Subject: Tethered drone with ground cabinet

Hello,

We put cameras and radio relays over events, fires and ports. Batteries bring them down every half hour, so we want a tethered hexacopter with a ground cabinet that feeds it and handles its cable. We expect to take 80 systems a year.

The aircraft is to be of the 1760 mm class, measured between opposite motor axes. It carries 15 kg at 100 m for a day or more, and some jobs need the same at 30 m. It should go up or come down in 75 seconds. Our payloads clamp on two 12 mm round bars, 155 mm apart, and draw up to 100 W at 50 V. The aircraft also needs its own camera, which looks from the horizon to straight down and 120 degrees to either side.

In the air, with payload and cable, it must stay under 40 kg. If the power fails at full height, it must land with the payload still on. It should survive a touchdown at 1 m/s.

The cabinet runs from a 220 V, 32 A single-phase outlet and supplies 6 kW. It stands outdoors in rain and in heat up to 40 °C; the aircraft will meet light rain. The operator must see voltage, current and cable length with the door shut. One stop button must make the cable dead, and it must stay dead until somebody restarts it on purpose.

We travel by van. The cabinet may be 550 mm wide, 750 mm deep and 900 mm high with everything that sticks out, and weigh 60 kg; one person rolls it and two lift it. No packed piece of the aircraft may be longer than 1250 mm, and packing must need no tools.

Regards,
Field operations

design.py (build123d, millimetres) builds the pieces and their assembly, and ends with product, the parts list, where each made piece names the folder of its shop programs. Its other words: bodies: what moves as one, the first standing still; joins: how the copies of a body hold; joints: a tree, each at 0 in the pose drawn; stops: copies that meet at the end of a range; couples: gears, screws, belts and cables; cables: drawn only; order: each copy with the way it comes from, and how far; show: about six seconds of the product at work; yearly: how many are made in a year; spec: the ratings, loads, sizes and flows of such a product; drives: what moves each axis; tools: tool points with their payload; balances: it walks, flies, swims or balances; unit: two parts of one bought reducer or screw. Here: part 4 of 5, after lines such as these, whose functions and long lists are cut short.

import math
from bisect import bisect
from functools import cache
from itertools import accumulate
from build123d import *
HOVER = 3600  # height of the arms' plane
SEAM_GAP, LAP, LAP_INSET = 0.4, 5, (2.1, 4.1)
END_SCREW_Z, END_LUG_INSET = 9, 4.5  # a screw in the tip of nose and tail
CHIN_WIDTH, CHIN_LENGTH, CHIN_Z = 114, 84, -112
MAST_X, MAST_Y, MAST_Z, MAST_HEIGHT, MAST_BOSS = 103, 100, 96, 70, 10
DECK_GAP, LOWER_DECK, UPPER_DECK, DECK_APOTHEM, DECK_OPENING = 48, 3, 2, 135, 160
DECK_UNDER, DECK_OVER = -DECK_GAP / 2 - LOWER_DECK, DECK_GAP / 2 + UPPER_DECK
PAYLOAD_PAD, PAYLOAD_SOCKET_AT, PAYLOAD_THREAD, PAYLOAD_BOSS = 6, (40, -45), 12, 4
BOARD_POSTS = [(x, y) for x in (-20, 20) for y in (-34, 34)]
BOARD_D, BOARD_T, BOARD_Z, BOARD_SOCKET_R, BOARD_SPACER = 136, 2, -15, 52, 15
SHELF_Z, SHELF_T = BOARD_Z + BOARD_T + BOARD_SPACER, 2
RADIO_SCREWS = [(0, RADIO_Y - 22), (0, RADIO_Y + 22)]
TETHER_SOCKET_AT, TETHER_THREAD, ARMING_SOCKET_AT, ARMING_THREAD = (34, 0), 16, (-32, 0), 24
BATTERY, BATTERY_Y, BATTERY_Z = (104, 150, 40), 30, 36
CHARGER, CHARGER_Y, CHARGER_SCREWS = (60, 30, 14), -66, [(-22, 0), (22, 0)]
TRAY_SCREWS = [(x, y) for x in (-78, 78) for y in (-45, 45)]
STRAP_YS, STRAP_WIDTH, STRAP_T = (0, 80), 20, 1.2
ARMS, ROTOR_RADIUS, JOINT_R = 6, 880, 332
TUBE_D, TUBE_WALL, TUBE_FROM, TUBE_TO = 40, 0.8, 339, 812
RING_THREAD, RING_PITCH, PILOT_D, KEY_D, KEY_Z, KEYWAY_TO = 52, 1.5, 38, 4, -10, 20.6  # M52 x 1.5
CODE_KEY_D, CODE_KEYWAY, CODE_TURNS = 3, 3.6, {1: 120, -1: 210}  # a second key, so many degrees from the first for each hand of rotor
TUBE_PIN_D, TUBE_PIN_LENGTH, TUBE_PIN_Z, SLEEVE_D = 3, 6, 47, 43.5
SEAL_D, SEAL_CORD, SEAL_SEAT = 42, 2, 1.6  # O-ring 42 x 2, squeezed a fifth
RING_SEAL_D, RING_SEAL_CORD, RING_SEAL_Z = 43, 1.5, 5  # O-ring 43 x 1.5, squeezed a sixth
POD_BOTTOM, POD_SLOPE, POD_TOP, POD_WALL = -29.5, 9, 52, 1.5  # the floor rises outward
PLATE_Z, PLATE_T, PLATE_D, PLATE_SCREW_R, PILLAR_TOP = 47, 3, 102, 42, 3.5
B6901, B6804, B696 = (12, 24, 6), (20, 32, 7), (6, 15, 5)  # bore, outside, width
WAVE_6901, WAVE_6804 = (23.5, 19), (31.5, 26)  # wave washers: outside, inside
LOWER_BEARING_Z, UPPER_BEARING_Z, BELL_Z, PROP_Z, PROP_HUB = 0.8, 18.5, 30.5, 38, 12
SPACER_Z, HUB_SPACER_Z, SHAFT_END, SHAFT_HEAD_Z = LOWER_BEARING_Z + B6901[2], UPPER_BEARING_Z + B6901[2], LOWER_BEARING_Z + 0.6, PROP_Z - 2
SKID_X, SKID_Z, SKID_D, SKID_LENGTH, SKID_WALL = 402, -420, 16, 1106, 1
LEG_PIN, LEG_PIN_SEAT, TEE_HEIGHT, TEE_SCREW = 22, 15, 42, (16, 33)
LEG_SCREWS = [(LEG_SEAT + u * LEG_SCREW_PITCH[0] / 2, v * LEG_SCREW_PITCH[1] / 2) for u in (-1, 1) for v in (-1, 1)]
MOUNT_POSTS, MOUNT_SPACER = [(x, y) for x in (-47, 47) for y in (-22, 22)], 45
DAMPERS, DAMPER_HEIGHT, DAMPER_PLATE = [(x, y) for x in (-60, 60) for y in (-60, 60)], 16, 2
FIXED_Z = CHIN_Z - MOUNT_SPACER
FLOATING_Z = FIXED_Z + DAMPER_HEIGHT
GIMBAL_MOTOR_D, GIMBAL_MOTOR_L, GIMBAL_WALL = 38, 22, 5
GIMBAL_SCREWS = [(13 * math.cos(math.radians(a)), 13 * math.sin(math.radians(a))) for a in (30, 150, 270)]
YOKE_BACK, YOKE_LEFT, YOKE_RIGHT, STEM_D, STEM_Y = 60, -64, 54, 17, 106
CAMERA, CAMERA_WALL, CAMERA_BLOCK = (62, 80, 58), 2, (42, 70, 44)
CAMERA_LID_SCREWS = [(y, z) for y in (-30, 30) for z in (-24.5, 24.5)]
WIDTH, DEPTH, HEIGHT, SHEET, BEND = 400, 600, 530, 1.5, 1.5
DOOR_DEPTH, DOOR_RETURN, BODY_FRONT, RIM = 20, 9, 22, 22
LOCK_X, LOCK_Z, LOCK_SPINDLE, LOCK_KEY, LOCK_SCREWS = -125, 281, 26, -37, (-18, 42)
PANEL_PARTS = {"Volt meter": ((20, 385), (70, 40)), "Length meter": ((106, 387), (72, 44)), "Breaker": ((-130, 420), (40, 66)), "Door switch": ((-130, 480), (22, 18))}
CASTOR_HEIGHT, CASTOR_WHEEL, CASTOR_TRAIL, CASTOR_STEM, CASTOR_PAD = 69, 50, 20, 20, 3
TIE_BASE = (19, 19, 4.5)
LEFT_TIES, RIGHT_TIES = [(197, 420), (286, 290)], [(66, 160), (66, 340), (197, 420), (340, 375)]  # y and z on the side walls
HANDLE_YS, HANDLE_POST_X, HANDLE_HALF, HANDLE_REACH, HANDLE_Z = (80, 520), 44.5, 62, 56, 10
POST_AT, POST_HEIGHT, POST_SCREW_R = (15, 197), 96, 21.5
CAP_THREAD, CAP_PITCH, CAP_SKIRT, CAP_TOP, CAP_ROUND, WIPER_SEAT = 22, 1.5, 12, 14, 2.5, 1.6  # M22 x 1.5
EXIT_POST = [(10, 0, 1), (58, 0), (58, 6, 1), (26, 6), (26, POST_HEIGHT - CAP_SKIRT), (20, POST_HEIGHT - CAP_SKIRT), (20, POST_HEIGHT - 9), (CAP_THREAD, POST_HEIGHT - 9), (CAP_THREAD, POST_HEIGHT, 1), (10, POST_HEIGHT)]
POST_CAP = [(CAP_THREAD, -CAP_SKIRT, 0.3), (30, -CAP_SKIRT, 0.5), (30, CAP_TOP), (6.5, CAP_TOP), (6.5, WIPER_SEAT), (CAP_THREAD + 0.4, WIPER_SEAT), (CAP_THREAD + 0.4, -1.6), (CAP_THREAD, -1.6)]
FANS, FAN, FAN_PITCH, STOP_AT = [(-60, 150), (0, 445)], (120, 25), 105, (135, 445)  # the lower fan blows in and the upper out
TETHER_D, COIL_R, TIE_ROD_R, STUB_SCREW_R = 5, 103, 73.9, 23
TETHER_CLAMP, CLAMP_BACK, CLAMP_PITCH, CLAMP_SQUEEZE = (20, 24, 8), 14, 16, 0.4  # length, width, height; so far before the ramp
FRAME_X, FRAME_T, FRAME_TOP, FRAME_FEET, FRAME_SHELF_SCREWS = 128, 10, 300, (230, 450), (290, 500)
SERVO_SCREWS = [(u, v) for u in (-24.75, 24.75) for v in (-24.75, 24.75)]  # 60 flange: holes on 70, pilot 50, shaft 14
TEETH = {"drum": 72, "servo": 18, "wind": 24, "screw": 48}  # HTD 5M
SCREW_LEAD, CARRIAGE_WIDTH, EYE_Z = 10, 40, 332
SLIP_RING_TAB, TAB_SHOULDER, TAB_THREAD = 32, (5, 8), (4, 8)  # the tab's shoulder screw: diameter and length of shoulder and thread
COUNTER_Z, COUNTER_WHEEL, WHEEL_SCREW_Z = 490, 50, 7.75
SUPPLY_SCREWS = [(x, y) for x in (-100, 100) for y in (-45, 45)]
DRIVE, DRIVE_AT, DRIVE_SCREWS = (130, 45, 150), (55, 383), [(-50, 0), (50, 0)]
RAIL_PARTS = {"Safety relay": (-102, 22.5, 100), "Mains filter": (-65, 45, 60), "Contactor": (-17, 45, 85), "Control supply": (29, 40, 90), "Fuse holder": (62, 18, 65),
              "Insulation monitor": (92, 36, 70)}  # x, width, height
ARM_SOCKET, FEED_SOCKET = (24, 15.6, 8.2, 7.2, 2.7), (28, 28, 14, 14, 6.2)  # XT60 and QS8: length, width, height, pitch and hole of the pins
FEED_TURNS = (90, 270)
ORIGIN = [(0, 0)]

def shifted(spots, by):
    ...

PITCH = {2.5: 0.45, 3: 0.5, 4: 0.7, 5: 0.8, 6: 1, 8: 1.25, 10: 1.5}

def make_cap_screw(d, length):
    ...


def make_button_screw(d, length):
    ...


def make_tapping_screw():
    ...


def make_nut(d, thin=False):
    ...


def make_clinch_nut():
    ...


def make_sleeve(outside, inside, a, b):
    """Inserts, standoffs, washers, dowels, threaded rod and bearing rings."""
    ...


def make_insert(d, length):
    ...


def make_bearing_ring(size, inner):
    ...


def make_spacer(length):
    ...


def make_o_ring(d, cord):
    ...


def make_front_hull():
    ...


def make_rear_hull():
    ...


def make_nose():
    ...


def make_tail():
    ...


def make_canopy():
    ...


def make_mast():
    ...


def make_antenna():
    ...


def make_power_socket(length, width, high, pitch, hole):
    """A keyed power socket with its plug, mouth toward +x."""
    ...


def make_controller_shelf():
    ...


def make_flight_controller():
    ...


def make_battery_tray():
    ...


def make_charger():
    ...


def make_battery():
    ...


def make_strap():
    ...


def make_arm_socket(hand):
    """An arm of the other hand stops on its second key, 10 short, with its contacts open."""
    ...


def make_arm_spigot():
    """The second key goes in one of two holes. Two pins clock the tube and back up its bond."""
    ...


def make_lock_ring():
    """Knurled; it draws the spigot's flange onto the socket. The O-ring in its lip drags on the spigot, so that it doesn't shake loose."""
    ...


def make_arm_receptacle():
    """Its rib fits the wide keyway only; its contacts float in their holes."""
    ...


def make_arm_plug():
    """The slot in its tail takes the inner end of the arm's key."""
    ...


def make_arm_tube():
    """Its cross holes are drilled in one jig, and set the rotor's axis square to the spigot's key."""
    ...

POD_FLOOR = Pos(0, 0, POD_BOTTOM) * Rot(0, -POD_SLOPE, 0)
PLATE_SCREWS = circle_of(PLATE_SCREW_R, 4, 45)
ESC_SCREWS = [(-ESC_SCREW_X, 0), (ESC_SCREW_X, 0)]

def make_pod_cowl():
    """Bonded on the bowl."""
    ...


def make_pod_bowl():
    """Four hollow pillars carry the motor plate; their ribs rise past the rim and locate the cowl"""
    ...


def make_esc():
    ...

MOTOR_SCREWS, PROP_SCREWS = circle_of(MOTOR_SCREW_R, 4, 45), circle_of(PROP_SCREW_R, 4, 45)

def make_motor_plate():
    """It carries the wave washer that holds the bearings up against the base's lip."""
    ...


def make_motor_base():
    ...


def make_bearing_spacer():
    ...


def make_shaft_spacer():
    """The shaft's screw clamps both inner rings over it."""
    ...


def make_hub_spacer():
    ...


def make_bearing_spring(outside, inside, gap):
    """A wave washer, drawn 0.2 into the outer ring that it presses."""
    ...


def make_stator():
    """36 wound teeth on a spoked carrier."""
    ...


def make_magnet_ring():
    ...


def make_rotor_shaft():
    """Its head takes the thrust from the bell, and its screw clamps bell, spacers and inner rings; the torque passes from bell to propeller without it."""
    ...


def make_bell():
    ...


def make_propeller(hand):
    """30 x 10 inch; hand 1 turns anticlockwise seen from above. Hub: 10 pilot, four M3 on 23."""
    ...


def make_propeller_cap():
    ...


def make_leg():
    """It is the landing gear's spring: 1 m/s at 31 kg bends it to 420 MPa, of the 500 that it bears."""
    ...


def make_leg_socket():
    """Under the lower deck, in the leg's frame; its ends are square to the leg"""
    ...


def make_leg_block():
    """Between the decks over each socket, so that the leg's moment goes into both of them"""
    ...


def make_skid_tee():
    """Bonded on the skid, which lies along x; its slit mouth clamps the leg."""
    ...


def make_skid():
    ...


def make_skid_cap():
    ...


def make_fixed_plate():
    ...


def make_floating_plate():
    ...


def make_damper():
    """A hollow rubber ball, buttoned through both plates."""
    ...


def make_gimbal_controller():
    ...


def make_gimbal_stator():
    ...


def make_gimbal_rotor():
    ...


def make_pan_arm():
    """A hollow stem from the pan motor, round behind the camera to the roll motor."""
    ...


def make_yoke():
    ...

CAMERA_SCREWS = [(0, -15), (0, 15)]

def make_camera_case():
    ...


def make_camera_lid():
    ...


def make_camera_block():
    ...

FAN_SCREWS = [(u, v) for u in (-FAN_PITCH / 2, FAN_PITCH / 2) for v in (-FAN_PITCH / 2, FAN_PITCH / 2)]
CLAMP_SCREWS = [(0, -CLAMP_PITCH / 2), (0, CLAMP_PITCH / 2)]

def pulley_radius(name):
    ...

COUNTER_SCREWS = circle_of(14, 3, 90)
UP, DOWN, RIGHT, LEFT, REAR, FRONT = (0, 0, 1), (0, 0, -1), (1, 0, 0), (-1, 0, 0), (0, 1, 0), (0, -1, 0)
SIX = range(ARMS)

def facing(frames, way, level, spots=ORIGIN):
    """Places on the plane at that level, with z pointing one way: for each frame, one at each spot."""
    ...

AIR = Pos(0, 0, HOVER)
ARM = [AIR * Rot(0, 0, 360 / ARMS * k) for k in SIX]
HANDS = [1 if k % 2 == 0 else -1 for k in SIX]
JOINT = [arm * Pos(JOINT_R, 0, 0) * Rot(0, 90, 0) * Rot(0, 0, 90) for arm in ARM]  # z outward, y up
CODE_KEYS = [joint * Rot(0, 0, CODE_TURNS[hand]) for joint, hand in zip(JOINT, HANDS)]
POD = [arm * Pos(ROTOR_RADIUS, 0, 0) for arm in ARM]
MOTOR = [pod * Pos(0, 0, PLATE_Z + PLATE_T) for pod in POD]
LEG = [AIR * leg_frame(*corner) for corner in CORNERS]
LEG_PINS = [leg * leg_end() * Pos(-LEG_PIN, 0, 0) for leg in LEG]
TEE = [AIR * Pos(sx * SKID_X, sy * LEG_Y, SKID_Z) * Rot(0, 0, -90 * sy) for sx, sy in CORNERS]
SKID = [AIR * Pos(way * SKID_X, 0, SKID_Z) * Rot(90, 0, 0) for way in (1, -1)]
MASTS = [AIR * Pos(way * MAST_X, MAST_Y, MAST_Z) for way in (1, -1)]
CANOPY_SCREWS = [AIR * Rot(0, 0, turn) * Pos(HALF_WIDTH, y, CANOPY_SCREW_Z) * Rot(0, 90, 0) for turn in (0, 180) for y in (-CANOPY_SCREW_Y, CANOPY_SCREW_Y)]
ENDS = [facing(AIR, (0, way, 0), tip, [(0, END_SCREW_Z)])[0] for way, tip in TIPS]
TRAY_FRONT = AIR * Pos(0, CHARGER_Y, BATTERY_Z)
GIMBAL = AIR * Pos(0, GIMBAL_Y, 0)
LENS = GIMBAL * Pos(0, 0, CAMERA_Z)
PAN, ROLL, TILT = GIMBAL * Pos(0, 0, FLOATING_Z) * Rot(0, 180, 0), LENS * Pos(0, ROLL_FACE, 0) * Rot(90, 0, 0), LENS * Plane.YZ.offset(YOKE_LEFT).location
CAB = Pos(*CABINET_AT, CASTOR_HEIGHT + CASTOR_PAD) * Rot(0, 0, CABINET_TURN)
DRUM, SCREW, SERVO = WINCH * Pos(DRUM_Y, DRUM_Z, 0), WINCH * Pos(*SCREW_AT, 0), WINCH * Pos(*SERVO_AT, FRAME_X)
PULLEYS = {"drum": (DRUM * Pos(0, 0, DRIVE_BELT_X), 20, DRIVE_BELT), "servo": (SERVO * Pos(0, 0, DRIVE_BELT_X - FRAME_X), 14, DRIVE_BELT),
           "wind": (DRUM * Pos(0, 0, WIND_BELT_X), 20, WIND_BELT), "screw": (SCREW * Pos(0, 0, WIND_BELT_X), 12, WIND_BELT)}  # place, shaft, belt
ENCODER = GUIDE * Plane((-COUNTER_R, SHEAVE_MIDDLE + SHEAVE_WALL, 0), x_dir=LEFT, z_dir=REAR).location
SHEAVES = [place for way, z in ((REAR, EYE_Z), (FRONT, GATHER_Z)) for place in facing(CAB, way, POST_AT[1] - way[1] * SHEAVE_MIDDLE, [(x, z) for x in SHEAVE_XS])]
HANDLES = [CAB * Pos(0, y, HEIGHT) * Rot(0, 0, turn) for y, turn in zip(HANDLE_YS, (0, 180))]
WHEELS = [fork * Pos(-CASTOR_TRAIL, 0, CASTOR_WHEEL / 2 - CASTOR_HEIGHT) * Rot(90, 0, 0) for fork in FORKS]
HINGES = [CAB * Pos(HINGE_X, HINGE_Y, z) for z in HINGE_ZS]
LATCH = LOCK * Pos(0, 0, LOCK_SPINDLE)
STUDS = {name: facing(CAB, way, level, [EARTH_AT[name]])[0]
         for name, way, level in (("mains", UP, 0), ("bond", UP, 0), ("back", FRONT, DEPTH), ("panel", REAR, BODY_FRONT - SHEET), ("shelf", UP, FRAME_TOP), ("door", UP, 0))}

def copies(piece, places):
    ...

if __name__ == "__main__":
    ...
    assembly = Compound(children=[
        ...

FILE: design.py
        *copies(make_power_socket(*ARM_SOCKET), [arm * Pos(BOARD_SOCKET_R, 0, BOARD_Z + BOARD_T) for arm in ARM]),  # Loom socket
        *copies(make_power_socket(*FEED_SOCKET), [AIR * Rot(0, 0, turn) * Pos(BOARD_SOCKET_R, 0, BOARD_Z + BOARD_T) for turn in FEED_TURNS]),  # Feed socket
        *copies(make_spacer(BOARD_SPACER), facing(AIR, UP, BOARD_Z + BOARD_T, BOARD_POSTS)),  # Board spacer
        AIR * Pos(0, 0, SHELF_Z) * make_controller_shelf(),  # Controller shelf-1
        *copies(make_button_screw(3, 8), facing(AIR, UP, SHELF_Z + SHELF_T, BOARD_POSTS)),  # Controller screw
        AIR * Pos(0, 0, SHELF_Z + SHELF_T) * make_flight_controller(),  # Flight controller-1
        AIR * make_battery_tray(),  # Battery tray-1
        *copies(make_cap_screw(4, 16), facing(AIR, UP, BATTERY_Z + 2, TRAY_SCREWS)),  # Tray screw
        AIR * Pos(0, BATTERY_Y, BATTERY_Z) * make_battery(),  # Backup battery-1
        TRAY_FRONT * make_charger(),  # Pack charger-1
        *copies(make_button_screw(3, 6), facing(TRAY_FRONT, DOWN, -2, CHARGER_SCREWS)),  # Charger screw
        *copies(make_strap(), [AIR * Pos(0, y, BATTERY_Z) for y in STRAP_YS]),  # Battery strap
        AIR * make_front_hull(),  # Front hull-1
        AIR * make_rear_hull(),  # Rear hull-1
        AIR * make_nose(),  # Nose-1
        AIR * make_tail(),  # Tail-1
        *copies(make_insert(3, 5), facing(ENDS, UP, -END_LUG_INSET)),  # End insert
        *copies(make_button_screw(3, 10), ENDS),  # End screw
        AIR * make_canopy(),  # Canopy-1
        *copies(make_insert(3, 5), facing(CANOPY_SCREWS, UP, -LAP_INSET[0] - 0.3)),  # Canopy insert
        *copies(make_button_screw(3, 8), facing(CANOPY_SCREWS, UP, 0.4)),  # Canopy screw
        *copies(make_mast(), MASTS),  # Mast
        *copies(make_nut(10, True), facing(MASTS, DOWN, -MAST_BOSS)),  # Mast nut
        *copies(make_antenna(), [mast * Pos(0, 0, MAST_HEIGHT) for mast in MASTS]),  # Antenna

        *copies(make_leg_socket(), LEG),  # Leg socket
        *copies(make_leg_block(), [leg * Pos(0, 0, -DECK_GAP / 2 - SKID_Z) for leg in LEG]),  # Leg block
        *copies(make_cap_screw(4, 65), facing(LEG, UP, DECK_OVER - SKID_Z, LEG_SCREWS)),  # Socket screw
        *copies(make_cap_screw(4, 35), facing(LEG_PINS, UP, LEG_PIN_SEAT)),  # Leg screw
        *copies(make_leg(), LEG),  # Leg
        *copies(make_skid_tee(), TEE),  # Skid tee
        *copies(make_cap_screw(3, 16), facing(TEE, REAR, 5, [TEE_SCREW])),  # Tee screw
        *copies(make_nut(3), facing(TEE, FRONT, -5, [TEE_SCREW])),  # Tee nut
        *copies(make_skid(), SKID),  # Skid
        *copies(make_skid_cap(), facing(SKID, UP, SKID_LENGTH / 2) + facing(SKID, DOWN, -SKID_LENGTH / 2)),  # Skid cap

        *copies(make_arm_socket(1), JOINT[0::2]),  # Arm socket
        *copies(make_arm_socket(-1), JOINT[1::2]),  # Arm socket CW
        *copies(make_arm_receptacle(), JOINT),  # Arm receptacle
        *copies(make_o_ring(SEAL_D, SEAL_CORD), facing(JOINT, UP, -SEAL_SEAT / 2)),  # Arm seal
        *copies(make_arm_spigot(), JOINT),  # Arm spigot
        *copies(make_sleeve(KEY_D, 0, 0, 8), facing(JOINT, RIGHT, KEYWAY_TO - 0.2 - 8, [(0, KEY_Z)])),  # Arm key
        *copies(make_sleeve(CODE_KEY_D, 0, 0, 6), facing(CODE_KEYS, LEFT, KEYWAY_TO - 0.2, [(0, KEY_Z)])),  # Code key
        *copies(make_sleeve(TUBE_PIN_D, 0, 0, TUBE_PIN_LENGTH), [facing(joint, way, -way[1] * (SLEEVE_D / 2 - 0.1), [(0, TUBE_PIN_Z)])[0] for joint in JOINT for way in (FRONT, REAR)]),  # Tube pin
        *copies(make_arm_plug(), JOINT),  # Arm plug
        *copies(make_lock_ring(), JOINT),  # Lock ring
        *copies(make_o_ring(RING_SEAL_D, RING_SEAL_CORD), facing(JOINT, UP, RING_SEAL_Z)),  # Ring seal
        *copies(make_arm_tube(), [joint * Pos(0, 0, TUBE_FROM - JOINT_R) for joint in JOINT]),  # Arm tube
        *copies(make_pod_bowl(), POD),  # Pod bowl
        *copies(make_pod_cowl(), POD),  # Pod cowl
        *copies(make_esc(), [pod * POD_FLOOR * Pos(0, 0, POD_WALL) for pod in POD]),  # Speed controller
        *copies(make_button_screw(3, 6), facing([pod * POD_FLOOR for pod in POD], DOWN, 0, ESC_SCREWS)),  # Speed controller screw
        *copies(make_motor_plate(), MOTOR),  # Motor plate
        *copies(make_clinch_nut(), facing(MOTOR, UP, 0, PLATE_SCREWS)),  # Plate nut
        *copies(make_cap_screw(4, 10), facing(POD, DOWN, PLATE_Z - PILLAR_TOP, PLATE_SCREWS)),  # Plate screw
        *copies(make_motor_base(), MOTOR),  # Motor base
        *copies(make_cap_screw(4, 10), facing(MOTOR, DOWN, -PLATE_T, MOTOR_SCREWS)),  # Motor screw
        *copies(make_bearing_ring(B6901, False), [motor * Pos(0, 0, z) for motor in MOTOR for z in (LOWER_BEARING_Z, UPPER_BEARING_Z)]),  # Rotor bearing outer
        *copies(make_bearing_ring(B6901, True), [motor * Pos(0, 0, z) for motor in MOTOR for z in (LOWER_BEARING_Z, UPPER_BEARING_Z)]),  # Rotor bearing inner
        *copies(make_bearing_spacer(), facing(MOTOR, UP, SPACER_Z)),  # Bearing spacer
        *copies(make_shaft_spacer(), facing(MOTOR, UP, SPACER_Z)),  # Shaft spacer
        *copies(make_hub_spacer(), facing(MOTOR, UP, HUB_SPACER_Z)),  # Hub spacer
        *copies(make_bearing_spring(*WAVE_6901, LOWER_BEARING_Z), MOTOR),  # Bearing spring
        *copies(make_stator(), MOTOR),  # Stator
        *copies(make_magnet_ring(), MOTOR),  # Magnet ring
        *copies(make_bell(), MOTOR),  # Bell
        *copies(make_rotor_shaft(), MOTOR),  # Rotor shaft
        *copies(make_sleeve(15, 5.3, 0, 1.2), facing(MOTOR, DOWN, LOWER_BEARING_Z)),  # Shaft washer
        *copies(make_button_screw(5, 10), facing(MOTOR, DOWN, LOWER_BEARING_Z - 1.2)),  # Shaft screw
        *copies(make_propeller(1), [motor * Pos(0, 0, PROP_Z) * Rot(0, 0, 90) for motor in MOTOR[0::2]]),  # Propeller CCW
        *copies(make_propeller(-1), [motor * Pos(0, 0, PROP_Z) * Rot(0, 0, 90) for motor in MOTOR[1::2]]),  # Propeller CW
        *copies(make_propeller_cap(), [motor * Pos(0, 0, PROP_Z + PROP_HUB) for motor in MOTOR]),  # Propeller cap
        *copies(make_cap_screw(3, 25), facing(MOTOR, UP, PROP_Z + PROP_HUB + 5.5, PROP_SCREWS)),  # Propeller screw

        *copies(make_insert(3, 6), facing(GIMBAL, DOWN, CHIN_Z, MOUNT_POSTS)),  # Mount insert
        *copies(make_spacer(MOUNT_SPACER), facing(GIMBAL, DOWN, CHIN_Z, MOUNT_POSTS)),  # Mount spacer
        GIMBAL * Pos(0, 0, FIXED_Z) * make_fixed_plate(),  # Fixed plate-1
        *copies(make_button_screw(3, 8), facing(GIMBAL, DOWN, FIXED_Z - DAMPER_PLATE, MOUNT_POSTS)),  # Mount screw
        *copies(make_damper(), facing(GIMBAL, UP, FIXED_Z, DAMPERS)),  # Damper
        GIMBAL * Pos(0, 0, FLOATING_Z) * make_floating_plate(),  # Floating plate-1
        GIMBAL * Pos(0, -38, FLOATING_Z + DAMPER_PLATE) * make_gimbal_controller(),  # Gimbal controller-1
        *copies(make_gimbal_stator(), [PAN, ROLL, TILT]),  # Gimbal stator
        *copies(make_gimbal_rotor(), [PAN, ROLL, TILT]),  # Gimbal rotor
        *copies(make_cap_screw(2.5, 8), facing(PAN, DOWN, -DAMPER_PLATE, GIMBAL_SCREWS)),  # Pan stator screw
        *copies(make_cap_screw(2.5, 10), facing([ROLL, TILT], DOWN, -GIMBAL_WALL, GIMBAL_SCREWS)),  # Gimbal stator screw
        *copies(make_cap_screw(2.5, 10), facing([PAN, ROLL, TILT], UP, GIMBAL_MOTOR_L + GIMBAL_WALL, GIMBAL_SCREWS)),  # Gimbal rotor screw
        LENS * make_pan_arm(),  # Pan arm-1
        LENS * make_yoke(),  # Yoke-1
        *copies(make_bearing_ring(B696, False), facing(LENS, RIGHT, YOKE_RIGHT - 7)),  # Tilt bearing outer
        *copies(make_bearing_ring(B696, True), facing(LENS, RIGHT, YOKE_RIGHT - 7)),  # Tilt bearing inner
        *copies(make_sleeve(6, 0, 0, 24), facing(LENS, RIGHT, CAMERA[0] / 2 - 3)),  # Tilt pin
        LENS * make_camera_case(),  # Camera case-1
        LENS * make_camera_lid(),  # Camera lid-1
        *copies(make_tapping_screw(), facing(LENS, RIGHT, CAMERA[0] / 2, CAMERA_LID_SCREWS)),  # Lid screw
        LENS * make_camera_block(),  # Camera block-1
        *copies(make_button_screw(3, 12), facing(LENS, DOWN, -CAMERA[2] / 2, CAMERA_SCREWS)),  # Camera screw
        *copies(make_sleeve(38, 0, 0, 2), facing(LENS, FRONT, -CAMERA[1] / 2 - 1)),  # Lens window
    ])


# ================================================================ the product
def point(frame, x=0, y=0, z=0):
    return [round(v, 3) for v in (frame * Pos(x, y, z)).position]


def heading(frame, way=UP):
    return [round(v, 6) for v in (frame * Pos(*way)).position - frame.position]


def some(name, count, skip=0):
    return [f"{name}-{skip + k + 1}" for k in range(count)]


def one(*names, k=0):
    return [f"{name}-{k + 1}" for name in names]


def share(k, **counts):
    """Arm k's copies of pieces that each arm has several of."""
    return [copy for name, count in counts.items() for copy in some(name.replace("_", " "), count, k * count)]


def made(material, finish, *names, **more):
    return {name: {"folder": name.lower().replace(" ", "_"), "material": material, "finish": finish, **more} for name in names}


def standard(size, *names, **more):
    return {name: {"bought": size, **more} for name in names}


def unit(description, finish, grams, material="aluminium 6061-T6", threads=()):
    return {"bought": description, "finish": finish, "grams": grams, "material": material, **({"threads": list(threads)} if threads else {})}


def tapped(d, a, b, spots=ORIGIN, axis="z", male=False, pitch=None):
    k = "xyz".index(axis)
    return [{"male": male, "d": d, "pitch": pitch or PITCH[d], "from": [*s[:k], a, *s[k:]], "to": [*s[:k], b, *s[k:]]} for s in spots]


def put(names, frame=None, way=UP, travel=70, **more):
    return {"put": names if isinstance(names, list) else [names], **({"from": heading(frame, way), "travel": travel} if frame else {}), **more}


def through_back(names, *moves):
    """What goes on inside the cabinet comes in by its open back."""
    return put(names, path=[heading(CAB, move) for move in (*moves, (0, DEPTH + 50, 0))])


def group(name, *steps):
    return {"group": name, "steps": list(steps)}


def joined(kind, hub, names):
    return [[name, hub, kind] for name in names]


def hinge(name, on, moves, frame, way=UP, **more):
    return {"name": name, "type": "hinge", "on": on, "moves": moves, "at": point(frame), "axis": heading(frame, way), **more}


def run(body, frame, *stations):
    """Stations of a cable on one body: a point in the frame, and the cable's heading there."""
    return [[body, point(frame, *at), heading(frame, Vector(way).normalized())] for at, way in stations]


def cable(d, finish, *runs):
    return {"d": d, "finish": f"{finish} rubber", "through": [station for part in runs for station in part]}


def ground(d, finish, *stations):
    return cable(d, finish, run("cabinet", CAB, *stations))


def tied(side, k, d, way, aside=(0, 0)):
    """The station of a lead of that diameter on a tie base of the left (side -1) or the right wall."""
    y, z = shifted(RIGHT_TIES if side > 0 else LEFT_TIES, aside)[k]
    return (side * (WIDTH / 2 - SHEET - TIE_BASE[2] - d / 2), y, z), way


def bond(name, *runs):
    """An earth wire from the bonding stud to another."""
    return cable(3, "green", run("cabinet", STUDS["bond"], ((0, 0, 12), UP)), *runs, run("door" if name == "door" else "cabinet", STUDS[name], ((0, 0, 12), DOWN)))


def aboard(d, finish, *stations):
    return cable(d, finish, run("airframe", AIR, *stations))


CARBON, ANODISED, GREY, BRIGHT, BLACK = "#221f1e paint", "black anodised", "#b3bcd6 paint", "stainless steel 304", "black plastic"
ALUMINIUM, STEEL, STAINLESS = "aluminium 6061-T6", "steel DC01", "stainless steel 304"
ROTOR_MOTOR = "frameless brushless outrunner motor 9414, 36N42P, 100 rpm/V, 50 V, 27 A steady and 45 A peak"
GIMBAL_MOTOR = "gimbal motor 38 x 22, 12 V 1 A, hollow shaft, with magnetic encoder and a slip ring for power, signals and video"
SERVO_MOTOR = "AC servo motor 60 flange, 220 V 400 W, 1.27 N m, with absolute encoder and 24 V spring brake"
CABLE_GRIP = "mesh cable grip for 5 mm cable, with snap hook, 1000 N"
LEVEL_WIND = "self-reversing lead screw 20 x 10 with pawl nut"
SHEAVE = "cable sheave 50 for 5 mm cable, on a ball bearing with stud M6"
SLIP_RING_UNIT = "end-of-shaft slip ring, 2 x 20 A 600 V and two signal ways, 300 rpm"
SOCKETS = [f"Arm socket{'' if HANDS[k] > 0 else ' CW'}-{k // 2 + 1}" for k in SIX]
PROPELLERS = [f"Propeller {'CCW' if HANDS[k] > 0 else 'CW'}-{k // 2 + 1}" for k in SIX]
MM_A_DEGREE = round(math.radians(COIL_R - 0.5), 3)  # on the outer layer; a fifth less on the core

PIECES = {
    **made("PA12", CARBON, "Front hull", "Rear hull", "Nose", "Tail", "Canopy"),
    **made("PA6-GF30", CARBON, "Root shell", "Pod bowl", "Pod cowl"),
    **made("PA12", BLACK, "Core bush", "Leg block", "Skid tee", "Battery tray", "Pan arm", "Yoke", "Camera case", "Camera lid", "Carriage", "Guide block", "Trolley collar"),
    **made(ALUMINIUM, ANODISED, "Lower deck", "Upper deck", "Controller shelf", "Motor plate", "Fixed plate", "Floating plate", "Arm tube", "Skid", "Arm spigot", "Motor base", "Bell", "Mast", "Payload post"),
    **made(ALUMINIUM, ANODISED, "Leg socket", "Anchor post"),
    **made("aluminium 7075-T6", ANODISED, "Leg", "Payload rail"),
    **made(ALUMINIUM, ANODISED, "Arm socket", "Arm socket CW", threads=tapped(RING_THREAD, 0, -16, male=True, pitch=RING_PITCH)),
    **made(ALUMINIUM, ANODISED, "Lock ring", threads=tapped(RING_THREAD, -16, -2, pitch=RING_PITCH)),
    **made(ALUMINIUM, ALUMINIUM, "Bearing spacer", "Shaft spacer", "Hub spacer", "Propeller cap", "Drive frame", "Ring frame", "Drum core", "Drum flange"),
    **made("aluminium 5052-H32", ALUMINIUM, "Stirrup", "Shelf"),
    **made(STEEL, GREY, "Base", "Hood", "Back", "Door", "Meter panel", "Window frame", "Handle beam", "Castor pad"),
    **made(STAINLESS, BRIGHT, "Handle plate", "Bail", "Trolley handle", "Tie bar"),
    **made("stainless steel 303", BRIGHT, "Rotor shaft", "Eye post", "Drive stub", "Ring stub"),
    **made("acetal (POM)", BLACK, "Exit post", threads=tapped(CAP_THREAD, POST_HEIGHT, EXIT_POST[7][1], male=True, pitch=CAP_PITCH)),
    **made("acetal (POM)", BLACK, "Post cap", threads=tapped(CAP_THREAD, -CAP_SKIRT, POST_CAP[-1][1], pitch=CAP_PITCH)),
    **made("acrylic", "clear", "Pane"),
    **made("foam", "grey foam", "Door gasket", "Back gasket", "Pane gasket"),
    **made("FR4", "green plastic", "Power board", "Control board"),

    **standard("ISO4762 M2.5x8", "Pan stator screw", finish="blackened steel"), **standard("ISO4762 M2.5x10", "Gimbal stator screw", "Gimbal rotor screw", finish="blackened steel"),
    **standard("ISO4762 M3x16", "Tee screw"), **standard("ISO4762 M3x25", "Propeller screw"),
    **standard("ISO4762 M4x10", "Motor screw", "Plate screw"), **standard("ISO4762 M4x12", "Carriage screw", "Stirrup screw"),
    **standard("ISO4762 M4x16", "Tray screw", "Converter screw"), **standard("ISO4762 M4x35", "Leg screw"), **standard("ISO4762 M4x60", "Root bolt"), **standard("ISO4762 M5x10", "Stub screw"),
    **standard("ISO4762 M4x65", "Socket screw"), **standard("ISO4762 M8x20", "Anchor screw"), **standard("ISO4026 M3x5", "Wheel screw"), **standard("ISO4026 M4x6", "Slip ring screw"),
    **standard("ISO7380 M3x6", "Speed controller screw", "Charger screw", "Roof screw"), **standard("ISO7380 M3x8", "Control screw", "Radio screw", "Controller screw", "Mount screw"), **standard("ISO7380 M3x8", "Canopy screw", finish="blackened steel"),
    **standard("ISO7380 M3x10", "Encoder screw", "End screw"), **standard("ISO7380 M3x12", "Camera screw"), **standard("ISO7380 M3x16", "Window screw"),
    **standard("ISO7380 M4x6", "Lock screw", "Hinge screw", "Root screw"), **standard("ISO7380 M4x8", "Panel screw", "Unit screw"), **standard("ISO7380 M4x10", "Rail screw", "Back screw"),
    **standard("ISO7380 M4x12", "Fan screw", "Clamp screw"), **standard("ISO7380 M4x16", "Post screw"),
    **standard("ISO7380 M5x8", "Cam screw"), **standard("ISO7380 M5x10", "Shaft screw"), **standard("ISO7380 M5x12", "Frame screw", "Shelf screw", "Post top screw"), **standard("ISO7380 M5x16", "Servo screw"),
    **standard("ISO7380 M5x40", "Hull screw"), **standard("ISO7380 M6x20", "Tie bar screw"), **standard("ISO7380 M6x45", "Trolley bolt"), **standard("ISO4026 M5x6", "Set screw"), **standard("ISO4026 M5x5", "Servo set screw"), **standard("TAPPING 2.2x9.5", "Lid screw", finish="blackened steel"),
    **standard("ISO10511 M3", "Window nut", "Tee nut"), **standard("ISO10511 M4", "Rail nut", "Root nut"), **standard("ISO7040 M5", "Earth nut"),
    **standard("ISO7040 M6", "Handle nut", "Trolley nut", "Drum nut", "Sheave nut"), **standard("ISO7040 M10", "Castor nut"), **standard("ISO4035 M10x1", "Mast nut"),
    **standard("CLINCH M4", "Rim nut", "Hinge nut", "Deck nut", "Plate nut"), **standard("STANDOFF M3x12", "Control standoff", "Board standoff"), **standard("STUD M5x12", "Earth stud"), **standard("ROD M6x245", "Tie rod"),
    **standard("INSERT M3x5", "Canopy insert", "End insert"), **standard("INSERT M3x6", "Mount insert"), **standard("INSERT M4x8", "Guide insert"),
    **standard("ISO2338 3x6", "Code key", "Tube pin"), **standard("ISO2338 5x16", "Frame pin"),
    **standard("ISO2338 4x8", "Arm key"), **standard("ISO2338 6x24", "Tilt pin"), **standard("ORING 42x2", "Arm seal"), **standard("ORING 43x1.5", "Ring seal"),
    **standard("BEARING 6901", "Rotor bearing inner", "Rotor bearing outer", "Screw bearing inner", "Screw bearing outer"),
    **standard("BEARING 6804", "Drum bearing inner", "Drum bearing outer"), **standard("BEARING 696", "Tilt bearing inner", "Tilt bearing outer"),

    "Stator": unit(ROTOR_MOTOR, "copper", 165, "copper"),
    "Magnet ring": unit(ROTOR_MOTOR, "blackened steel", 95, "mild steel S235"),
    "Shaft washer": unit("large washer M5, 15 x 1.2", BRIGHT, 1.4, STAINLESS),
    **{name: {**unit(f"wave washer {outside} x {inside} x 0.3 for a {bearing} bearing, 2 high free", BRIGHT, grams, "stainless spring steel 301"), "flexible": True}
       for name, (outside, inside), bearing, grams in (("Bearing spring", WAVE_6901, 6901, 0.4), ("Screw spring", WAVE_6901, 6901, 0.4), ("Drum spring", WAVE_6804, 6804, 0.6))},
    "Propeller CCW": unit("carbon propeller 30 x 10 inch, anticlockwise", CARBON, 95, "PA6-GF30"),
    "Propeller CW": unit("carbon propeller 30 x 10 inch, clockwise", CARBON, 95, "PA6-GF30"),
    "Speed controller": unit("potted brushless speed controller 12S, 50 V 80 A, with regenerative braking off", "#8c1f1a paint", 70, threads=tapped(3, 0, 7, ESC_SCREWS)),
    "Arm receptacle": unit("polarised arm receptacle, 2 x 60 A and 4 signal contacts, floating", BLACK, 11, "PA6"),
    "Arm plug": unit("polarised arm plug, 2 x 60 A and 4 signal contacts", BLACK, 14, "PA6"),
    "Skid cap": unit("rubber end cap for 16 tube", "black rubber", 2, "rubber"),
    "Tether eye": unit("eye bolt M6 x 14, 1500 N", BRIGHT, 17, STAINLESS, tapped(6, 0, 14, male=True)),
    "Tether grip": {**unit(CABLE_GRIP, "blackened steel", 13, STAINLESS), "flexible": True},
    "Grip hook": unit(CABLE_GRIP, "blackened steel", 11, STAINLESS),
    "Tether socket": unit("round panel socket M16, two poles, 500 V DC 20 A, with lead", BLACK, 12, "PA6", tapped(TETHER_THREAD, 0, -16, male=True, pitch=1) + tapped(TETHER_THREAD, 2.5, 12, male=True, pitch=1)),
    "Tether nut": unit("lock nut M16 x 1", BLACK, 2, "PA6", tapped(TETHER_THREAD, 0, 6, pitch=1)),
    "Tether plug": unit("round cable plug with coupling nut M16, two touch-proof poles, 500 V DC 20 A", BLACK, 16, "PA6", tapped(TETHER_THREAD, 4, 12, pitch=1)),
    "Arming socket": unit("round arming socket M24 for a loop plug, 60 V DC 150 A, 250 A peak, with leads", BLACK, 45, "PA6",
                          tapped(ARMING_THREAD, 0, -16, male=True, pitch=1) + tapped(ARMING_THREAD, 2.5, 12, male=True, pitch=1)),
    "Arming nut": unit("lock nut M24 x 1", BLACK, 3, "PA6", tapped(ARMING_THREAD, 0, 6, pitch=1)),
    "Arming plug": unit("anti-spark loop plug with coupling nut M24, 60 V DC 150 A, 250 A peak", BLACK, 30, "PA6", tapped(ARMING_THREAD, 4, 12, pitch=1)),
    "Payload socket": unit("round panel socket M12, two poles, 60 V 4 A, with lead", BLACK, 8, "PA6", tapped(PAYLOAD_THREAD, 0, -16, male=True, pitch=1)),
    "Payload nut": unit("lock nut M12 x 1", BLACK, 1, "PA6", tapped(PAYLOAD_THREAD, 0, 6, pitch=1)),
    "Deck grommet": unit("split rubber grommet for a 26 hole", "black rubber", 3, "rubber"),
    "Converter": unit("airborne DC converter 375 V to 50 V regulated, 5000 W, input limited to 15 A, with fuse, inrush limiter, ORing output and two fans", ALUMINIUM, 1650),
    "Backup battery": unit("lithium polymer pack 12S 44.4 V 5 Ah 45C with 200 A fuse, protection and balancing board and thermistor", "#27408c plastic", 1350, "PVC"),
    "Pack charger": unit("12S lithium charger module, 49.2 V 2 A from 50 V, off under 49.5 V input", ALUMINIUM, 40, threads=tapped(3, 0, 7, CHARGER_SCREWS)),
    "Battery strap": {**unit("hook-and-loop battery strap 20 wide", "#b02018 fabric", 8, "fabric"), "flexible": True},
    "Flight controller": unit("flight controller 5 V 3 W with inertial sensors and barometer, on its damping pad", ALUMINIUM, 85),
    "Radio": unit("data and video radio 12 V 8 W with serial and Ethernet ports and blade antennas", "#3a3d42 paint", 70, threads=tapped(3, 0, -7, RADIO_SCREWS)),
    "Antenna": unit("satellite receiver with compass, 5 V 0.5 W", "#2a2726 plastic", 45, "ABS"),
    "Loom socket": unit("XT60PW socket with plug, 60 A", "yellow plastic", 8, "brass C360"),
    "Feed socket": unit("QS8 board socket with plug, 150 A, 300 A peak", BLACK, 35, "brass C360"),
    "Board spacer": unit("hexagon spacer M3 x 15, male and female", ALUMINIUM, 1, threads=tapped(3, 0, -6, male=True) + tapped(3, BOARD_SPACER, BOARD_SPACER - 8)),
    "Mount spacer": unit("hexagon spacer M3 x 45, male and female", ANODISED, 3, threads=tapped(3, 0, -6, male=True) + tapped(3, MOUNT_SPACER, MOUNT_SPACER - 8)),
    "Damper": unit("gimbal damping ball 24 x 16", "black rubber", 4, "rubber"),
    "Gimbal controller": unit("three-axis gimbal controller 12 V 3 A with serial port and video pass-through, on foam tape", BLACK, 20, "ABS"),
    "Gimbal stator": unit(GIMBAL_MOTOR, ANODISED, 45, threads=tapped(2.5, 0, 7, GIMBAL_SCREWS)),
    "Gimbal rotor": unit(GIMBAL_MOTOR, ANODISED, 30, threads=tapped(2.5, GIMBAL_MOTOR_L, GIMBAL_MOTOR_L - 7, GIMBAL_SCREWS)),
    "Camera block": unit("zoom camera block 12 V 3 W with Ethernet video and inertial sensor", "#101012 paint", 170, threads=tapped(3, -CAMERA_BLOCK[2] / 2, 7 - CAMERA_BLOCK[2] / 2, CAMERA_SCREWS)),
    "Lens window": unit("optical window 38 x 2", "clear", 6, "glass"),

    "Castor fork": unit("braked swivel castor 50, stem M10, 40 kg", "zinc steel", 170, "mild steel S235", tapped(10, 0, CASTOR_STEM, male=True)),
    "Castor wheel": unit("braked swivel castor 50, stem M10, 40 kg", BLACK, 35, "PA6"),
    "Bail clip": unit("push-on retaining clip for 8 rod", BRIGHT, 0.4, STAINLESS),
    "Handle grip": unit("rubber handle sleeve 20 x 100", "#33353d rubber", 30, "rubber"),
    "Tube plug": unit("rubber plug for 22 x 1.5 tube", "black rubber", 3, "rubber"),
    "Grommet": unit("rubber grommet for a 20 hole", "black rubber", 2, "rubber"),
    "Wiper": unit("rubber wiper grommet 20 x 2 for 5 mm cable", "black rubber", 1, "rubber EPDM"),
    "Cable mount": unit("cable tie mount with M3 insert", "white plastic", 2, "PA6", tapped(3, 0, 7)),
    "Tie base": unit("self-adhesive cable tie base 19 x 19, to 85 C, with its tie", "white plastic", 1.5, "PA6"),
    "Tether clamp": unit("ribbed saddle clamp for 5 mm cable, with two M4 inserts", BLACK, 7, "PA6-GF30", tapped(4, 0, TETHER_CLAMP[2], CLAMP_SCREWS)),
    "Sheave": unit(SHEAVE, ALUMINIUM, 55),
    "Sheave axle": unit(SHEAVE, BRIGHT, 13, STAINLESS, tapped(6, 0, -18, male=True)),
    "Coil sensor": unit("surface thermistor 10k, to 200 C, insulated for 2000 V, with lead", BLACK, 3, "PBT-GF30"),
    "Trolley grip": unit("rubber handle sleeve 27 x 130", "#33353d rubber", 30, "rubber"),
    "Mains inlet": unit("round mains inlet 250 V 32 A, IP67, with earth, flange gasket and cap", "chrome", 110, "zinc", tapped(32, 0, -22, male=True, pitch=1.5)),
    "Inlet nut": unit("lock nut M32 x 1.5", "chrome", 25, "brass C360", tapped(32, 0, 6, pitch=1.5)),
    "Stop button": unit("latching emergency stop button 22, two NC contacts, 24 V 3 A", "red plastic", 45, "PC", tapped(22, 0, -15, male=True, pitch=1)),
    "Stop nut": unit("lock nut M22 x 1", BLACK, 3, "PA6", tapped(22, 0, 6, pitch=1)),
    "Tether switch": unit("key switch 22, off and on, 24 V 3 A", BLACK, 45, "PC", tapped(22, 0, -15, male=True, pitch=1)),
    "Winch switch": unit("selector switch 22, pay out and wind in, spring return, 24 V", BLACK, 40, "PC", tapped(22, 0, -15, male=True, pitch=1)),
    "Start button": unit("push button 22, one NO contact, 24 V", "green plastic", 35, "PC", tapped(22, 0, -15, male=True, pitch=1)),
    "Switch nut": unit("lock nut M22 x 1", BLACK, 3, "PA6", tapped(22, 0, 6, pitch=1)),
    "Louvre": unit("louvred rain cover for a 120 fan", "#b3bcd6 plastic", 45, "ABS"),
    "Fan": unit("fan 120 x 25, 24 V 5 W, with filter mat", BLACK, 160, "PBT-GF30", tapped(4, 0, FAN[1], FAN_SCREWS)),
    "Volt meter": unit("snap-in panel volt and amp meter 500 V 20 A", BLACK, 70, "ABS"),
    "Length meter": unit("snap-in panel length counter 24 V", "white plastic", 80, "ABS"),
    "Breaker": unit("snap-in two-pole circuit breaker 250 V 32 A", BLACK, 120, "PA6"),
    "Door switch": unit("snap-in door plunger switch, two contacts, 24 V 3 A", BLACK, 10, "PA6"),
    "Lock body": unit("quarter-turn cabinet lever lock with key", "chrome", 110, "zinc", tapped(4, 0, -5, [(0, z) for z in LOCK_SCREWS], "y")),
    "Lock lever": unit("quarter-turn cabinet lever lock with key", "chrome", 55, "zinc", tapped(5, BODY_FRONT + SHEET + 2.8, BODY_FRONT + SHEET - 7, axis="y")),
    "Lock cam": unit("cam 65 with lead-in ramps, for a 7 square", "zinc steel", 27, "mild steel S235"),
    "Key": unit("quarter-turn cabinet lever lock with key", "nickel silver", 18, "brass C360"),
    "Body leaf": unit("screw-on cabinet hinge 50", "chrome", 30, "zinc"),
    "Door leaf": unit("screw-on cabinet hinge 50", "chrome", 20, "zinc"),
    "Encoder case": unit("incremental encoder 38, 24 V push-pull, 600 lines", ALUMINIUM, 100, threads=tapped(3, 0, 7, COUNTER_SCREWS)),
    "Encoder shaft": unit("incremental encoder 38, 24 V push-pull, 600 lines", BRIGHT, 10, STAINLESS),
    "Measuring wheel": unit("encoder measuring wheel 50 with rubber tread", "#c8641e paint", 30, threads=tapped(3, 3, 8, [(0, WHEEL_SCREW_Z)], "x")),
    "Tether coil": unit("power tether 5 mm, two-wire line with aramid braid, fluoroplastic insulation and sheath for 200 C, 120 m, 2000 V 15 A, 500 N, wound", "black rubber", 4560, "PTFE"),
    "Reversing screw": unit(LEVEL_WIND, "steel C45", 620, "steel C45"),
    "Pawl nut": unit(LEVEL_WIND, "phosphor bronze", 180, "phosphor bronze", tapped(4, -18, -11, axis="x")),
    "Servo case": unit(SERVO_MOTOR, ANODISED, 1700, threads=tapped(5, 0, -10, SERVO_SCREWS)),
    "Servo shaft": unit(SERVO_MOTOR, "steel C45", 105, "steel C45"),

    **{f"{name.title()} pulley": unit(f"HTD 5M pulley, {TEETH[name]} teeth, bore {shaft}", ALUMINIUM, grams, threads=tapped(5, shaft / 2, min(shaft / 2 + 10, pulley_radius(name) - 2), [(0, (belt + 1) / 2)], "y"))
       for (name, (_, shaft, belt)), grams in zip(PULLEYS.items(), (350, 20, 22, 130))},
    "Drive belt": unit("toothed belt HTD 640-5M-15", "black rubber", 36, "rubber"),
    "Wind belt": unit("toothed belt HTD 600-5M-9", "black rubber", 20, "rubber"),
    "Slip ring case": unit(SLIP_RING_UNIT, ANODISED, 110),
    "Slip ring rotor": unit(SLIP_RING_UNIT, "brass C360", 30, "brass C360"),
    "Tab screw": unit("socket shoulder screw 5 x 8, thread M4", BRIGHT, 4, STAINLESS, tapped(TAB_THREAD[0], 0, -TAB_THREAD[1], male=True)),
    "Tether supply": unit("isolated power supply 220 V AC to 375 V DC, 6000 W, with a latching overload trip at 16 A, fan and bleed resistors", "zinc steel", 6500, threads=tapped(4, 0, 8, SUPPLY_SCREWS)),
    "Servo drive": unit("servo drive 220 V 400 W with torque mode, RS-485, brake output and safe torque off", "#3a3d42 plastic", 900, "ABS", tapped(4, 0, 8, DRIVE_SCREWS)),
    "Rail": unit("DIN rail 35 x 7.5", "zinc steel", 70, "mild steel S235"),
    "Mains filter": unit("DIN rail mains filter 250 V 32 A, clip-on", "zinc steel", 260, "galvanised steel DX51D"),
    "Contactor": unit("DIN rail contactor, two poles 40 A, with mirror contact, coil 24 V, clip-on", "white plastic", 330, "PA6"),
    "Control supply": unit("DIN rail power supply 24 V 60 W, clip-on", "#2f5fa8 plastic", 300, "PA6"),
    "Fuse holder": unit("DIN rail fuse holder with 16 A 1000 V DC fuse, clip-on", "white plastic", 60, "PA6"),
    "Safety relay": unit("DIN rail safety relay 24 V, two channels, with monitored manual reset, clip-on", "yellow plastic", 180, "PA6"),
    "Insulation monitor": unit("DIN rail insulation monitor for unearthed lines to 600 V DC, trips under 100 kOhm, clip-on", "white plastic", 150, "PA6"),
}

BODIES = {
    "cabinet": one("Base", "Hood"),
    "door": one("Door", "Window frame", "Pane gasket", "Pane", "Lock body", "Key") + some("Window screw", 6) + some("Window nut", 6) + some("Lock screw", 2) + some("Door leaf", 2) + some("Hinge screw", 4) + some("Hinge nut", 4)
    + one("Earth stud", "Earth nut", k=5),
    "latch": one("Lock lever", "Lock cam", "Cam screw"),
    **{f"handle {k + 1}": one("Bail", "Handle grip", k=k) + share(k, Bail_clip=2) for k in range(2)},
    **{f"wheel {k + 1}": one("Castor wheel", k=k) for k in range(4)},
    "drum": one("Drum core", "Core bush", "Coil sensor", "Drive stub", "Ring stub", "Tether coil", "Drum pulley", "Wind pulley", "Slip ring rotor", "Slip ring screw") + some("Drum flange", 2) + some("Stub screw", 8) + some("Tie rod", 3)
    + some("Drum nut", 6) + some("Drum bearing inner", 2) + some("Set screw", 2) + one("Tether clamp") + some("Clamp screw", 2),
    "servo rotor": one("Servo shaft", "Servo pulley", "Servo set screw"),
    "reversing screw": one("Reversing screw", "Screw pulley") + some("Screw bearing inner", 2) + ["Set screw-3"],
    "carriage": one("Carriage", "Pawl nut", "Carriage screw") + some("Sheave axle", 2) + some("Sheave nut", 2),
    **{f"sheave {k + 1}": one("Sheave", k=k) for k in range(4)},
    "counter": one("Encoder shaft", "Measuring wheel", "Wheel screw"),
    "airframe": one("Lower deck", "Upper deck", "Deck grommet", "Stirrup", "Anchor post", "Anchor screw", "Tether eye", "Grip hook", "Tether grip", "Tether socket", "Tether nut", "Tether plug",
                    "Arming socket", "Arming nut", "Arming plug", "Payload socket", "Payload nut", "Pack charger",
                    "Converter", "Radio", "Power board", "Controller shelf", "Flight controller", "Battery tray", "Backup battery",
                    "Front hull", "Rear hull", "Nose", "Tail", "Canopy", "Fixed plate", "Floating plate", "Gimbal controller", "Gimbal stator")
    + share(0, Deck_nut=12, Root_shell=12, Root_bolt=24, Root_nut=24, Payload_post=4, Post_top_screw=4, Hull_screw=4, Stirrup_screw=4, Converter_screw=4, Radio_screw=2, Board_standoff=4, Loom_socket=6, Feed_socket=2,
            Board_spacer=4, Controller_screw=4, Tray_screw=4, Battery_strap=2, Canopy_insert=4, Canopy_screw=4, Mast=2, Mast_nut=2, Antenna=2, Leg_socket=4, Leg_block=4,
            Root_screw=12, Payload_rail=2, Charger_screw=2, End_insert=2, End_screw=2, Socket_screw=16, Leg_screw=4, Leg=4,
            Skid_tee=4, Tee_screw=4, Tee_nut=4, Skid=2, Skid_cap=4, Arm_socket=3, Arm_socket_CW=3, Arm_receptacle=6, Arm_seal=6, Mount_insert=4, Mount_spacer=4, Mount_screw=4, Damper=4, Pan_stator_screw=3),
    **{f"ring {k + 1}": one("Lock ring", "Ring seal", k=k) for k in SIX},
    **{f"arm {k + 1}": one("Arm spigot", "Arm key", "Code key", "Arm plug", "Arm tube", "Pod bowl", "Pod cowl", "Speed controller", "Motor plate", "Motor base", "Bearing spacer", "Bearing spring", "Stator", k=k)
       + share(k, Tube_pin=2, Speed_controller_screw=2, Plate_nut=4, Plate_screw=4, Motor_screw=4, Rotor_bearing_outer=2) for k in SIX},
    **{f"rotor {k + 1}": one("Magnet ring", "Bell", "Rotor shaft", "Shaft spacer", "Hub spacer", "Shaft washer", "Shaft screw", "Propeller cap", k=k) + share(k, Rotor_bearing_inner=2, Propeller_screw=4) + [PROPELLERS[k]] for k in SIX},
    "pan arm": ["Gimbal rotor-1", "Pan arm-1", "Gimbal stator-2"] + some("Gimbal rotor screw", 3) + some("Gimbal stator screw", 3),
    "yoke": ["Gimbal rotor-2", "Yoke-1", "Gimbal stator-3", "Tilt bearing outer-1"] + some("Gimbal rotor screw", 3, 3) + some("Gimbal stator screw", 3, 3),
    "camera": one("Camera case", "Camera lid", "Camera block", "Lens window", "Tilt pin", "Tilt bearing inner") + ["Gimbal rotor-3"] + some("Gimbal rotor screw", 3, 6) + some("Lid screw", 4) + some("Camera screw", 2),
}


def arm_joins(k):
    shells = share(k, Root_shell=2)
    pairs = [("Code key", "Arm spigot", "press"), ("Arm plug", "Arm spigot", "glue"), ("Arm key", "Arm spigot", "press"), ("Arm tube", "Arm spigot", "glue"),
             ("Arm tube", "Pod bowl", "glue"), ("Arm tube", "Pod cowl", "glue"), ("Pod cowl", "Pod bowl", "glue"), ("Stator", "Motor base", "glue"), ("Magnet ring", "Bell", "glue"), ("Rotor shaft", "Bell", "press")]
    return ([[*one(a, b, k=k), kind] for a, b, kind in pairs] + [[*shells, "glue"]] + joined("glue", SOCKETS[k], shells + one("Arm receptacle", k=k))
            + joined("press", f"Arm spigot-{k + 1}", share(k, Tube_pin=2)) + joined("press", f"Motor plate-{k + 1}", share(k, Plate_nut=4)))


JOINS = [
    ["Hood-1", "Base-1", "weld"],  # two corner seams, and the rims' mitres and corners filled shut; TIG, ground flush
    *joined("press", "Hood-1", [f"Rim nut-{n}" for n in (1, 2, 5, 6, 7, 11, 12)]), *joined("press", "Base-1", [f"Rim nut-{n}" for n in (3, 4, 8, 9, 10, 13, 14)]),
    *joined("press", "Door-1", some("Hinge nut", 4)), *joined("press", "Base-1", some("Hinge nut", 4, 4)),
    *joined("weld", "Hood-1", some("Handle beam", 2)), *joined("weld", "Base-1", some("Castor pad", 4)),  # spot welds
    *[[stud, sheet, "press"] for stud, sheet in zip(some("Earth stud", 6), one("Base", "Base", "Back", "Meter panel", "Shelf", "Door"))],
    *[[gasket, half, "glue"] for gasket in one("Door gasket", "Back gasket") for half in one("Hood", "Base")], ["Pane gasket-1", "Door-1", "glue"],
    ["Frame pin-1", "Ring frame-1", "press"], ["Frame pin-2", "Drive frame-1", "press"], ["Trolley grip-1", "Trolley handle-1", "press"],
    *[[*one("Handle grip", "Bail", k=k), "press"] for k in range(2)], *[pair for k in range(2) for pair in joined("clamp", f"Bail-{k + 1}", share(k, Bail_clip=2))],
    *joined("press", "Trolley handle-1", some("Tube plug", 2)), *joined("press", "Guide block-1", some("Guide insert", 3)),
    *joined("snap", "Meter panel-1", one(*PANEL_PARTS)), *joined("clamp", "Rail-1", one(*RAIL_PARTS)), *joined("press", "Shelf-1", some("Control standoff", 4)),
    *joined("glue", "Hood-1", some("Tie base", 2)), *joined("glue", "Base-1", some("Tie base", 4, 2)),
    ["Tether coil-1", "Drum core-1", "linked"], *joined("glue", "Drum core-1", one("Core bush", "Coil sensor")), ["Grip hook-1", "Tether eye-1", "linked"],
    *joined("press", "Lower deck-1", some("Deck nut", 8) + some("Board standoff", 4)), *joined("press", "Upper deck-1", some("Deck nut", 4, 8)),
    *joined("solder", "Power board-1", some("Loom socket", 6) + some("Feed socket", 2)), ["Flight controller-1", "Controller shelf-1", "glue"],
    *joined("tie", "Backup battery-1", some("Battery strap", 2)), *joined("tie", "Battery tray-1", some("Battery strap", 2)),
    ["Front hull-1", "Rear hull-1", "glue"], ["End insert-1", "Front hull-1", "press"], ["End insert-2", "Rear hull-1", "press"],
    *joined("press", "Front hull-1", ["Canopy insert-1", "Canopy insert-4"] + some("Mount insert", 4)), *joined("press", "Rear hull-1", ["Canopy insert-2", "Canopy insert-3"]),
    *[[*one("Antenna", "Mast", k=k), "glue"] for k in range(2)],
    *[[*one("Skid tee", "Leg", k=k), "clamp"] for k in range(4)],
    *joined("glue", "Skid-1", ["Skid tee-1", "Skid tee-4"]), *joined("glue", "Skid-2", ["Skid tee-2", "Skid tee-3"]),
    *joined("press", "Skid-1", ["Skid cap-1", "Skid cap-3"]), *joined("press", "Skid-2", ["Skid cap-2", "Skid cap-4"]),
    *[pair for k in SIX for pair in arm_joins(k)],
    ["Gimbal controller-1", "Floating plate-1", "glue"], ["Lens window-1", "Camera case-1", "glue"], ["Tilt pin-1", "Camera lid-1", "glue"], ["Tilt bearing outer-1", "Yoke-1", "glue"],
]

JOINTS = [
    hinge("drum", "cabinet", "drum", DRUM),
    hinge("servo", "cabinet", "servo rotor", SERVO),
    hinge("reversing screw", "cabinet", "reversing screw", SCREW),
    {**hinge("level wind", "cabinet", "carriage", SCREW), "type": "slide", "range": [CARRIAGE_WIDTH / 2 - FRAME_X, FRAME_X - CARRIAGE_WIDTH / 2]},
    hinge("counter", "cabinet", "counter", ENCODER),
    *[hinge(f"sheave {k + 1}", "carriage" if k < 2 else "cabinet", f"sheave {k + 1}", SHEAVES[k], UP if k in (0, 3) else DOWN) for k in range(4)],
    # The aircraft flies free above the cabinet and lands beside it. The rotors carry it; the drum only keeps 2 to 15 N in the tether, 2.7 N m with speeding up.
    {**hinge("tether", "cabinet", "airframe", CAB * Pos(*POST_AT, HEIGHT + POST_HEIGHT + CAP_TOP), DOWN), "type": "cord", "range": [HOVER - 100000, 2300]},
    *[hinge(f"rotor {k + 1}", f"arm {k + 1}", f"rotor {k + 1}", MOTOR[k], (0, 0, HANDS[k])) for k in SIX],
    hinge("pan", "airframe", "pan arm", PAN, DOWN, range=[-150, 150]),
    hinge("roll", "pan arm", "yoke", LENS, REAR, range=[-40, 40]),
    hinge("tilt", "yoke", "camera", LENS, LEFT, range=[-90, 30]),
    *[{**hinge(f"lock ring {k + 1}", "airframe", f"ring {k + 1}", JOINT[k]), "type": "screw", "pitch": RING_PITCH, "range": [0, 8640], "comes_out": True, "holds_by": one("Ring seal", "Arm spigot", k=k)} for k in SIX],
    *[{**hinge(f"arm {k + 1}", "airframe", f"arm {k + 1}", JOINT[k]), "type": "slide", "range": [0, 34], "comes_out": True, "after": {f"lock ring {k + 1}": 8640}} for k in SIX],
    hinge("door", "cabinet", "door", HINGES[0], range=[0, 180], after={"latch": 90}, holds_by="hand"),
    hinge("latch", "door", "latch", LATCH, FRONT, range=[0, 90], holds_by=["Lock cam-1", "Hood-1"]),
    *[hinge(f"handle {k + 1}", "cabinet", f"handle {k + 1}", HANDLES[k] * Pos(0, 0, HANDLE_Z), LEFT, range=[0, 180], holds_by="hand") for k in range(2)],
    *[hinge(f"castor {k + 1}", "cabinet", f"wheel {k + 1}", WHEELS[k]) for k in range(4)],
]


def arm_steps(k):
    n, joint, motor = k + 1, JOINT[k], MOTOR[k]
    bearings = [[f"Rotor bearing outer-{2 * k + b}", f"Rotor bearing inner-{2 * k + b}"] for b in (1, 2)]
    return [
        group(f"bell {n}", put(f"Bell-{n}"), put(f"Rotor shaft-{n}", motor), put(f"Magnet ring-{n}", motor, DOWN), put(f"Hub spacer-{n}", motor, DOWN)),
        group(f"plate {n}", put(f"Motor plate-{n}"), put(share(k, Plate_nut=4), motor)),
        group(f"motor {n}", put(f"Motor base-{n}"), put(bearings[1], motor, DOWN), put(one("Bearing spacer", "Shaft spacer", k=k), motor, DOWN), put(bearings[0], motor, DOWN), put(f"Stator-{n}", motor),
              put(f"@bell {n}", motor), put(f"Shaft washer-{n}", motor, DOWN), put(f"Shaft screw-{n}", motor, DOWN), put(f"Bearing spring-{n}", motor, DOWN),
              put(f"@plate {n}", motor, DOWN), put(share(k, Motor_screw=4), motor, DOWN)),
        group(f"ring {n}", put(f"Lock ring-{n}"), put(f"Ring seal-{n}", joint, UP, 10)),
        group(f"arm {n}", put(f"Arm spigot-{n}"), put(f"Arm key-{n}", joint, RIGHT, 20), put(f"Code key-{n}", CODE_KEYS[k], RIGHT, 20), put(f"Arm plug-{n}", joint, DOWN), put(f"@ring {n}", joint, UP, 90),
              put(f"Arm tube-{n}", joint), put(f"Tube pin-{2 * n - 1}", joint, REAR, 20), put(f"Tube pin-{2 * n}", joint, FRONT, 20), put(f"Pod bowl-{n}", motor, DOWN, 100), put(f"Pod cowl-{n}", motor),
              put(f"Speed controller-{n}", motor, UP, 100), put(share(k, Speed_controller_screw=2), POD[k] * POD_FLOOR, DOWN), put(f"@motor {n}", motor), put(share(k, Plate_screw=4), motor, DOWN, 100)),
        put(f"@arm {n}", joint), put(PROPELLERS[k], motor), put(f"Propeller cap-{n}", motor), put(share(k, Propeller_screw=4), motor),
    ]


def root_steps(k):
    n = k + 1
    return [group(f"root {n}", put(f"Root shell-{2 * n - 1}"), put(SOCKETS[k], AIR), put(f"Root shell-{2 * n}", AIR), put(f"Root screw-{2 * n - 1}", AIR, DOWN), put(f"Root screw-{2 * n}", AIR),
                  put(f"Arm receptacle-{n}", JOINT[k]), put(f"Arm seal-{n}", JOINT[k])),
            put(f"@root {n}", AIR)]


def skid_steps(n, tees, caps):
    return [group(f"skid {n}", put(f"Skid-{n}"), put(f"Skid tee-{tees[0]}", AIR, REAR, 430), put(f"Skid tee-{tees[1]}", AIR, FRONT, 430), put(f"Skid cap-{caps[0]}", AIR, FRONT), put(f"Skid cap-{caps[1]}", AIR, REAR)),
            put(f"@skid {n}", AIR, DOWN)]


def handle_steps(k):
    n, handle = k + 1, HANDLES[k]
    return [group(f"handle {n}", put(f"Bail-{n}"), put(f"Handle grip-{n}", along=f"Bail-{n}"), put(f"Eye post-{2 * k + 1}", handle, RIGHT, 20), put(f"Eye post-{2 * k + 2}", handle, LEFT, 20),
                  put(f"Bail clip-{2 * k + 1}", handle, RIGHT, 20), put(f"Bail clip-{2 * k + 2}", handle, LEFT, 20)),
            put(f"Handle plate-{n}", CAB), put(f"@handle {n}", CAB), through_back(share(k, Handle_nut=2), (0, 0, -40))]


def earth_steps(name):
    n = list(STUDS).index(name) + 1
    return [put(f"Earth stud-{n}", STUDS[name], DOWN, 20), put(f"Earth nut-{n}", STUDS[name], UP, 20)]


def sheave_steps(first, way):
    return [step for k in (first, first + 1) for step in (put(one("Sheave axle", "Sheave", k=k), CAB, way, 30), put(f"Sheave nut-{k + 1}", SHEAVES[k], DOWN, 20))]
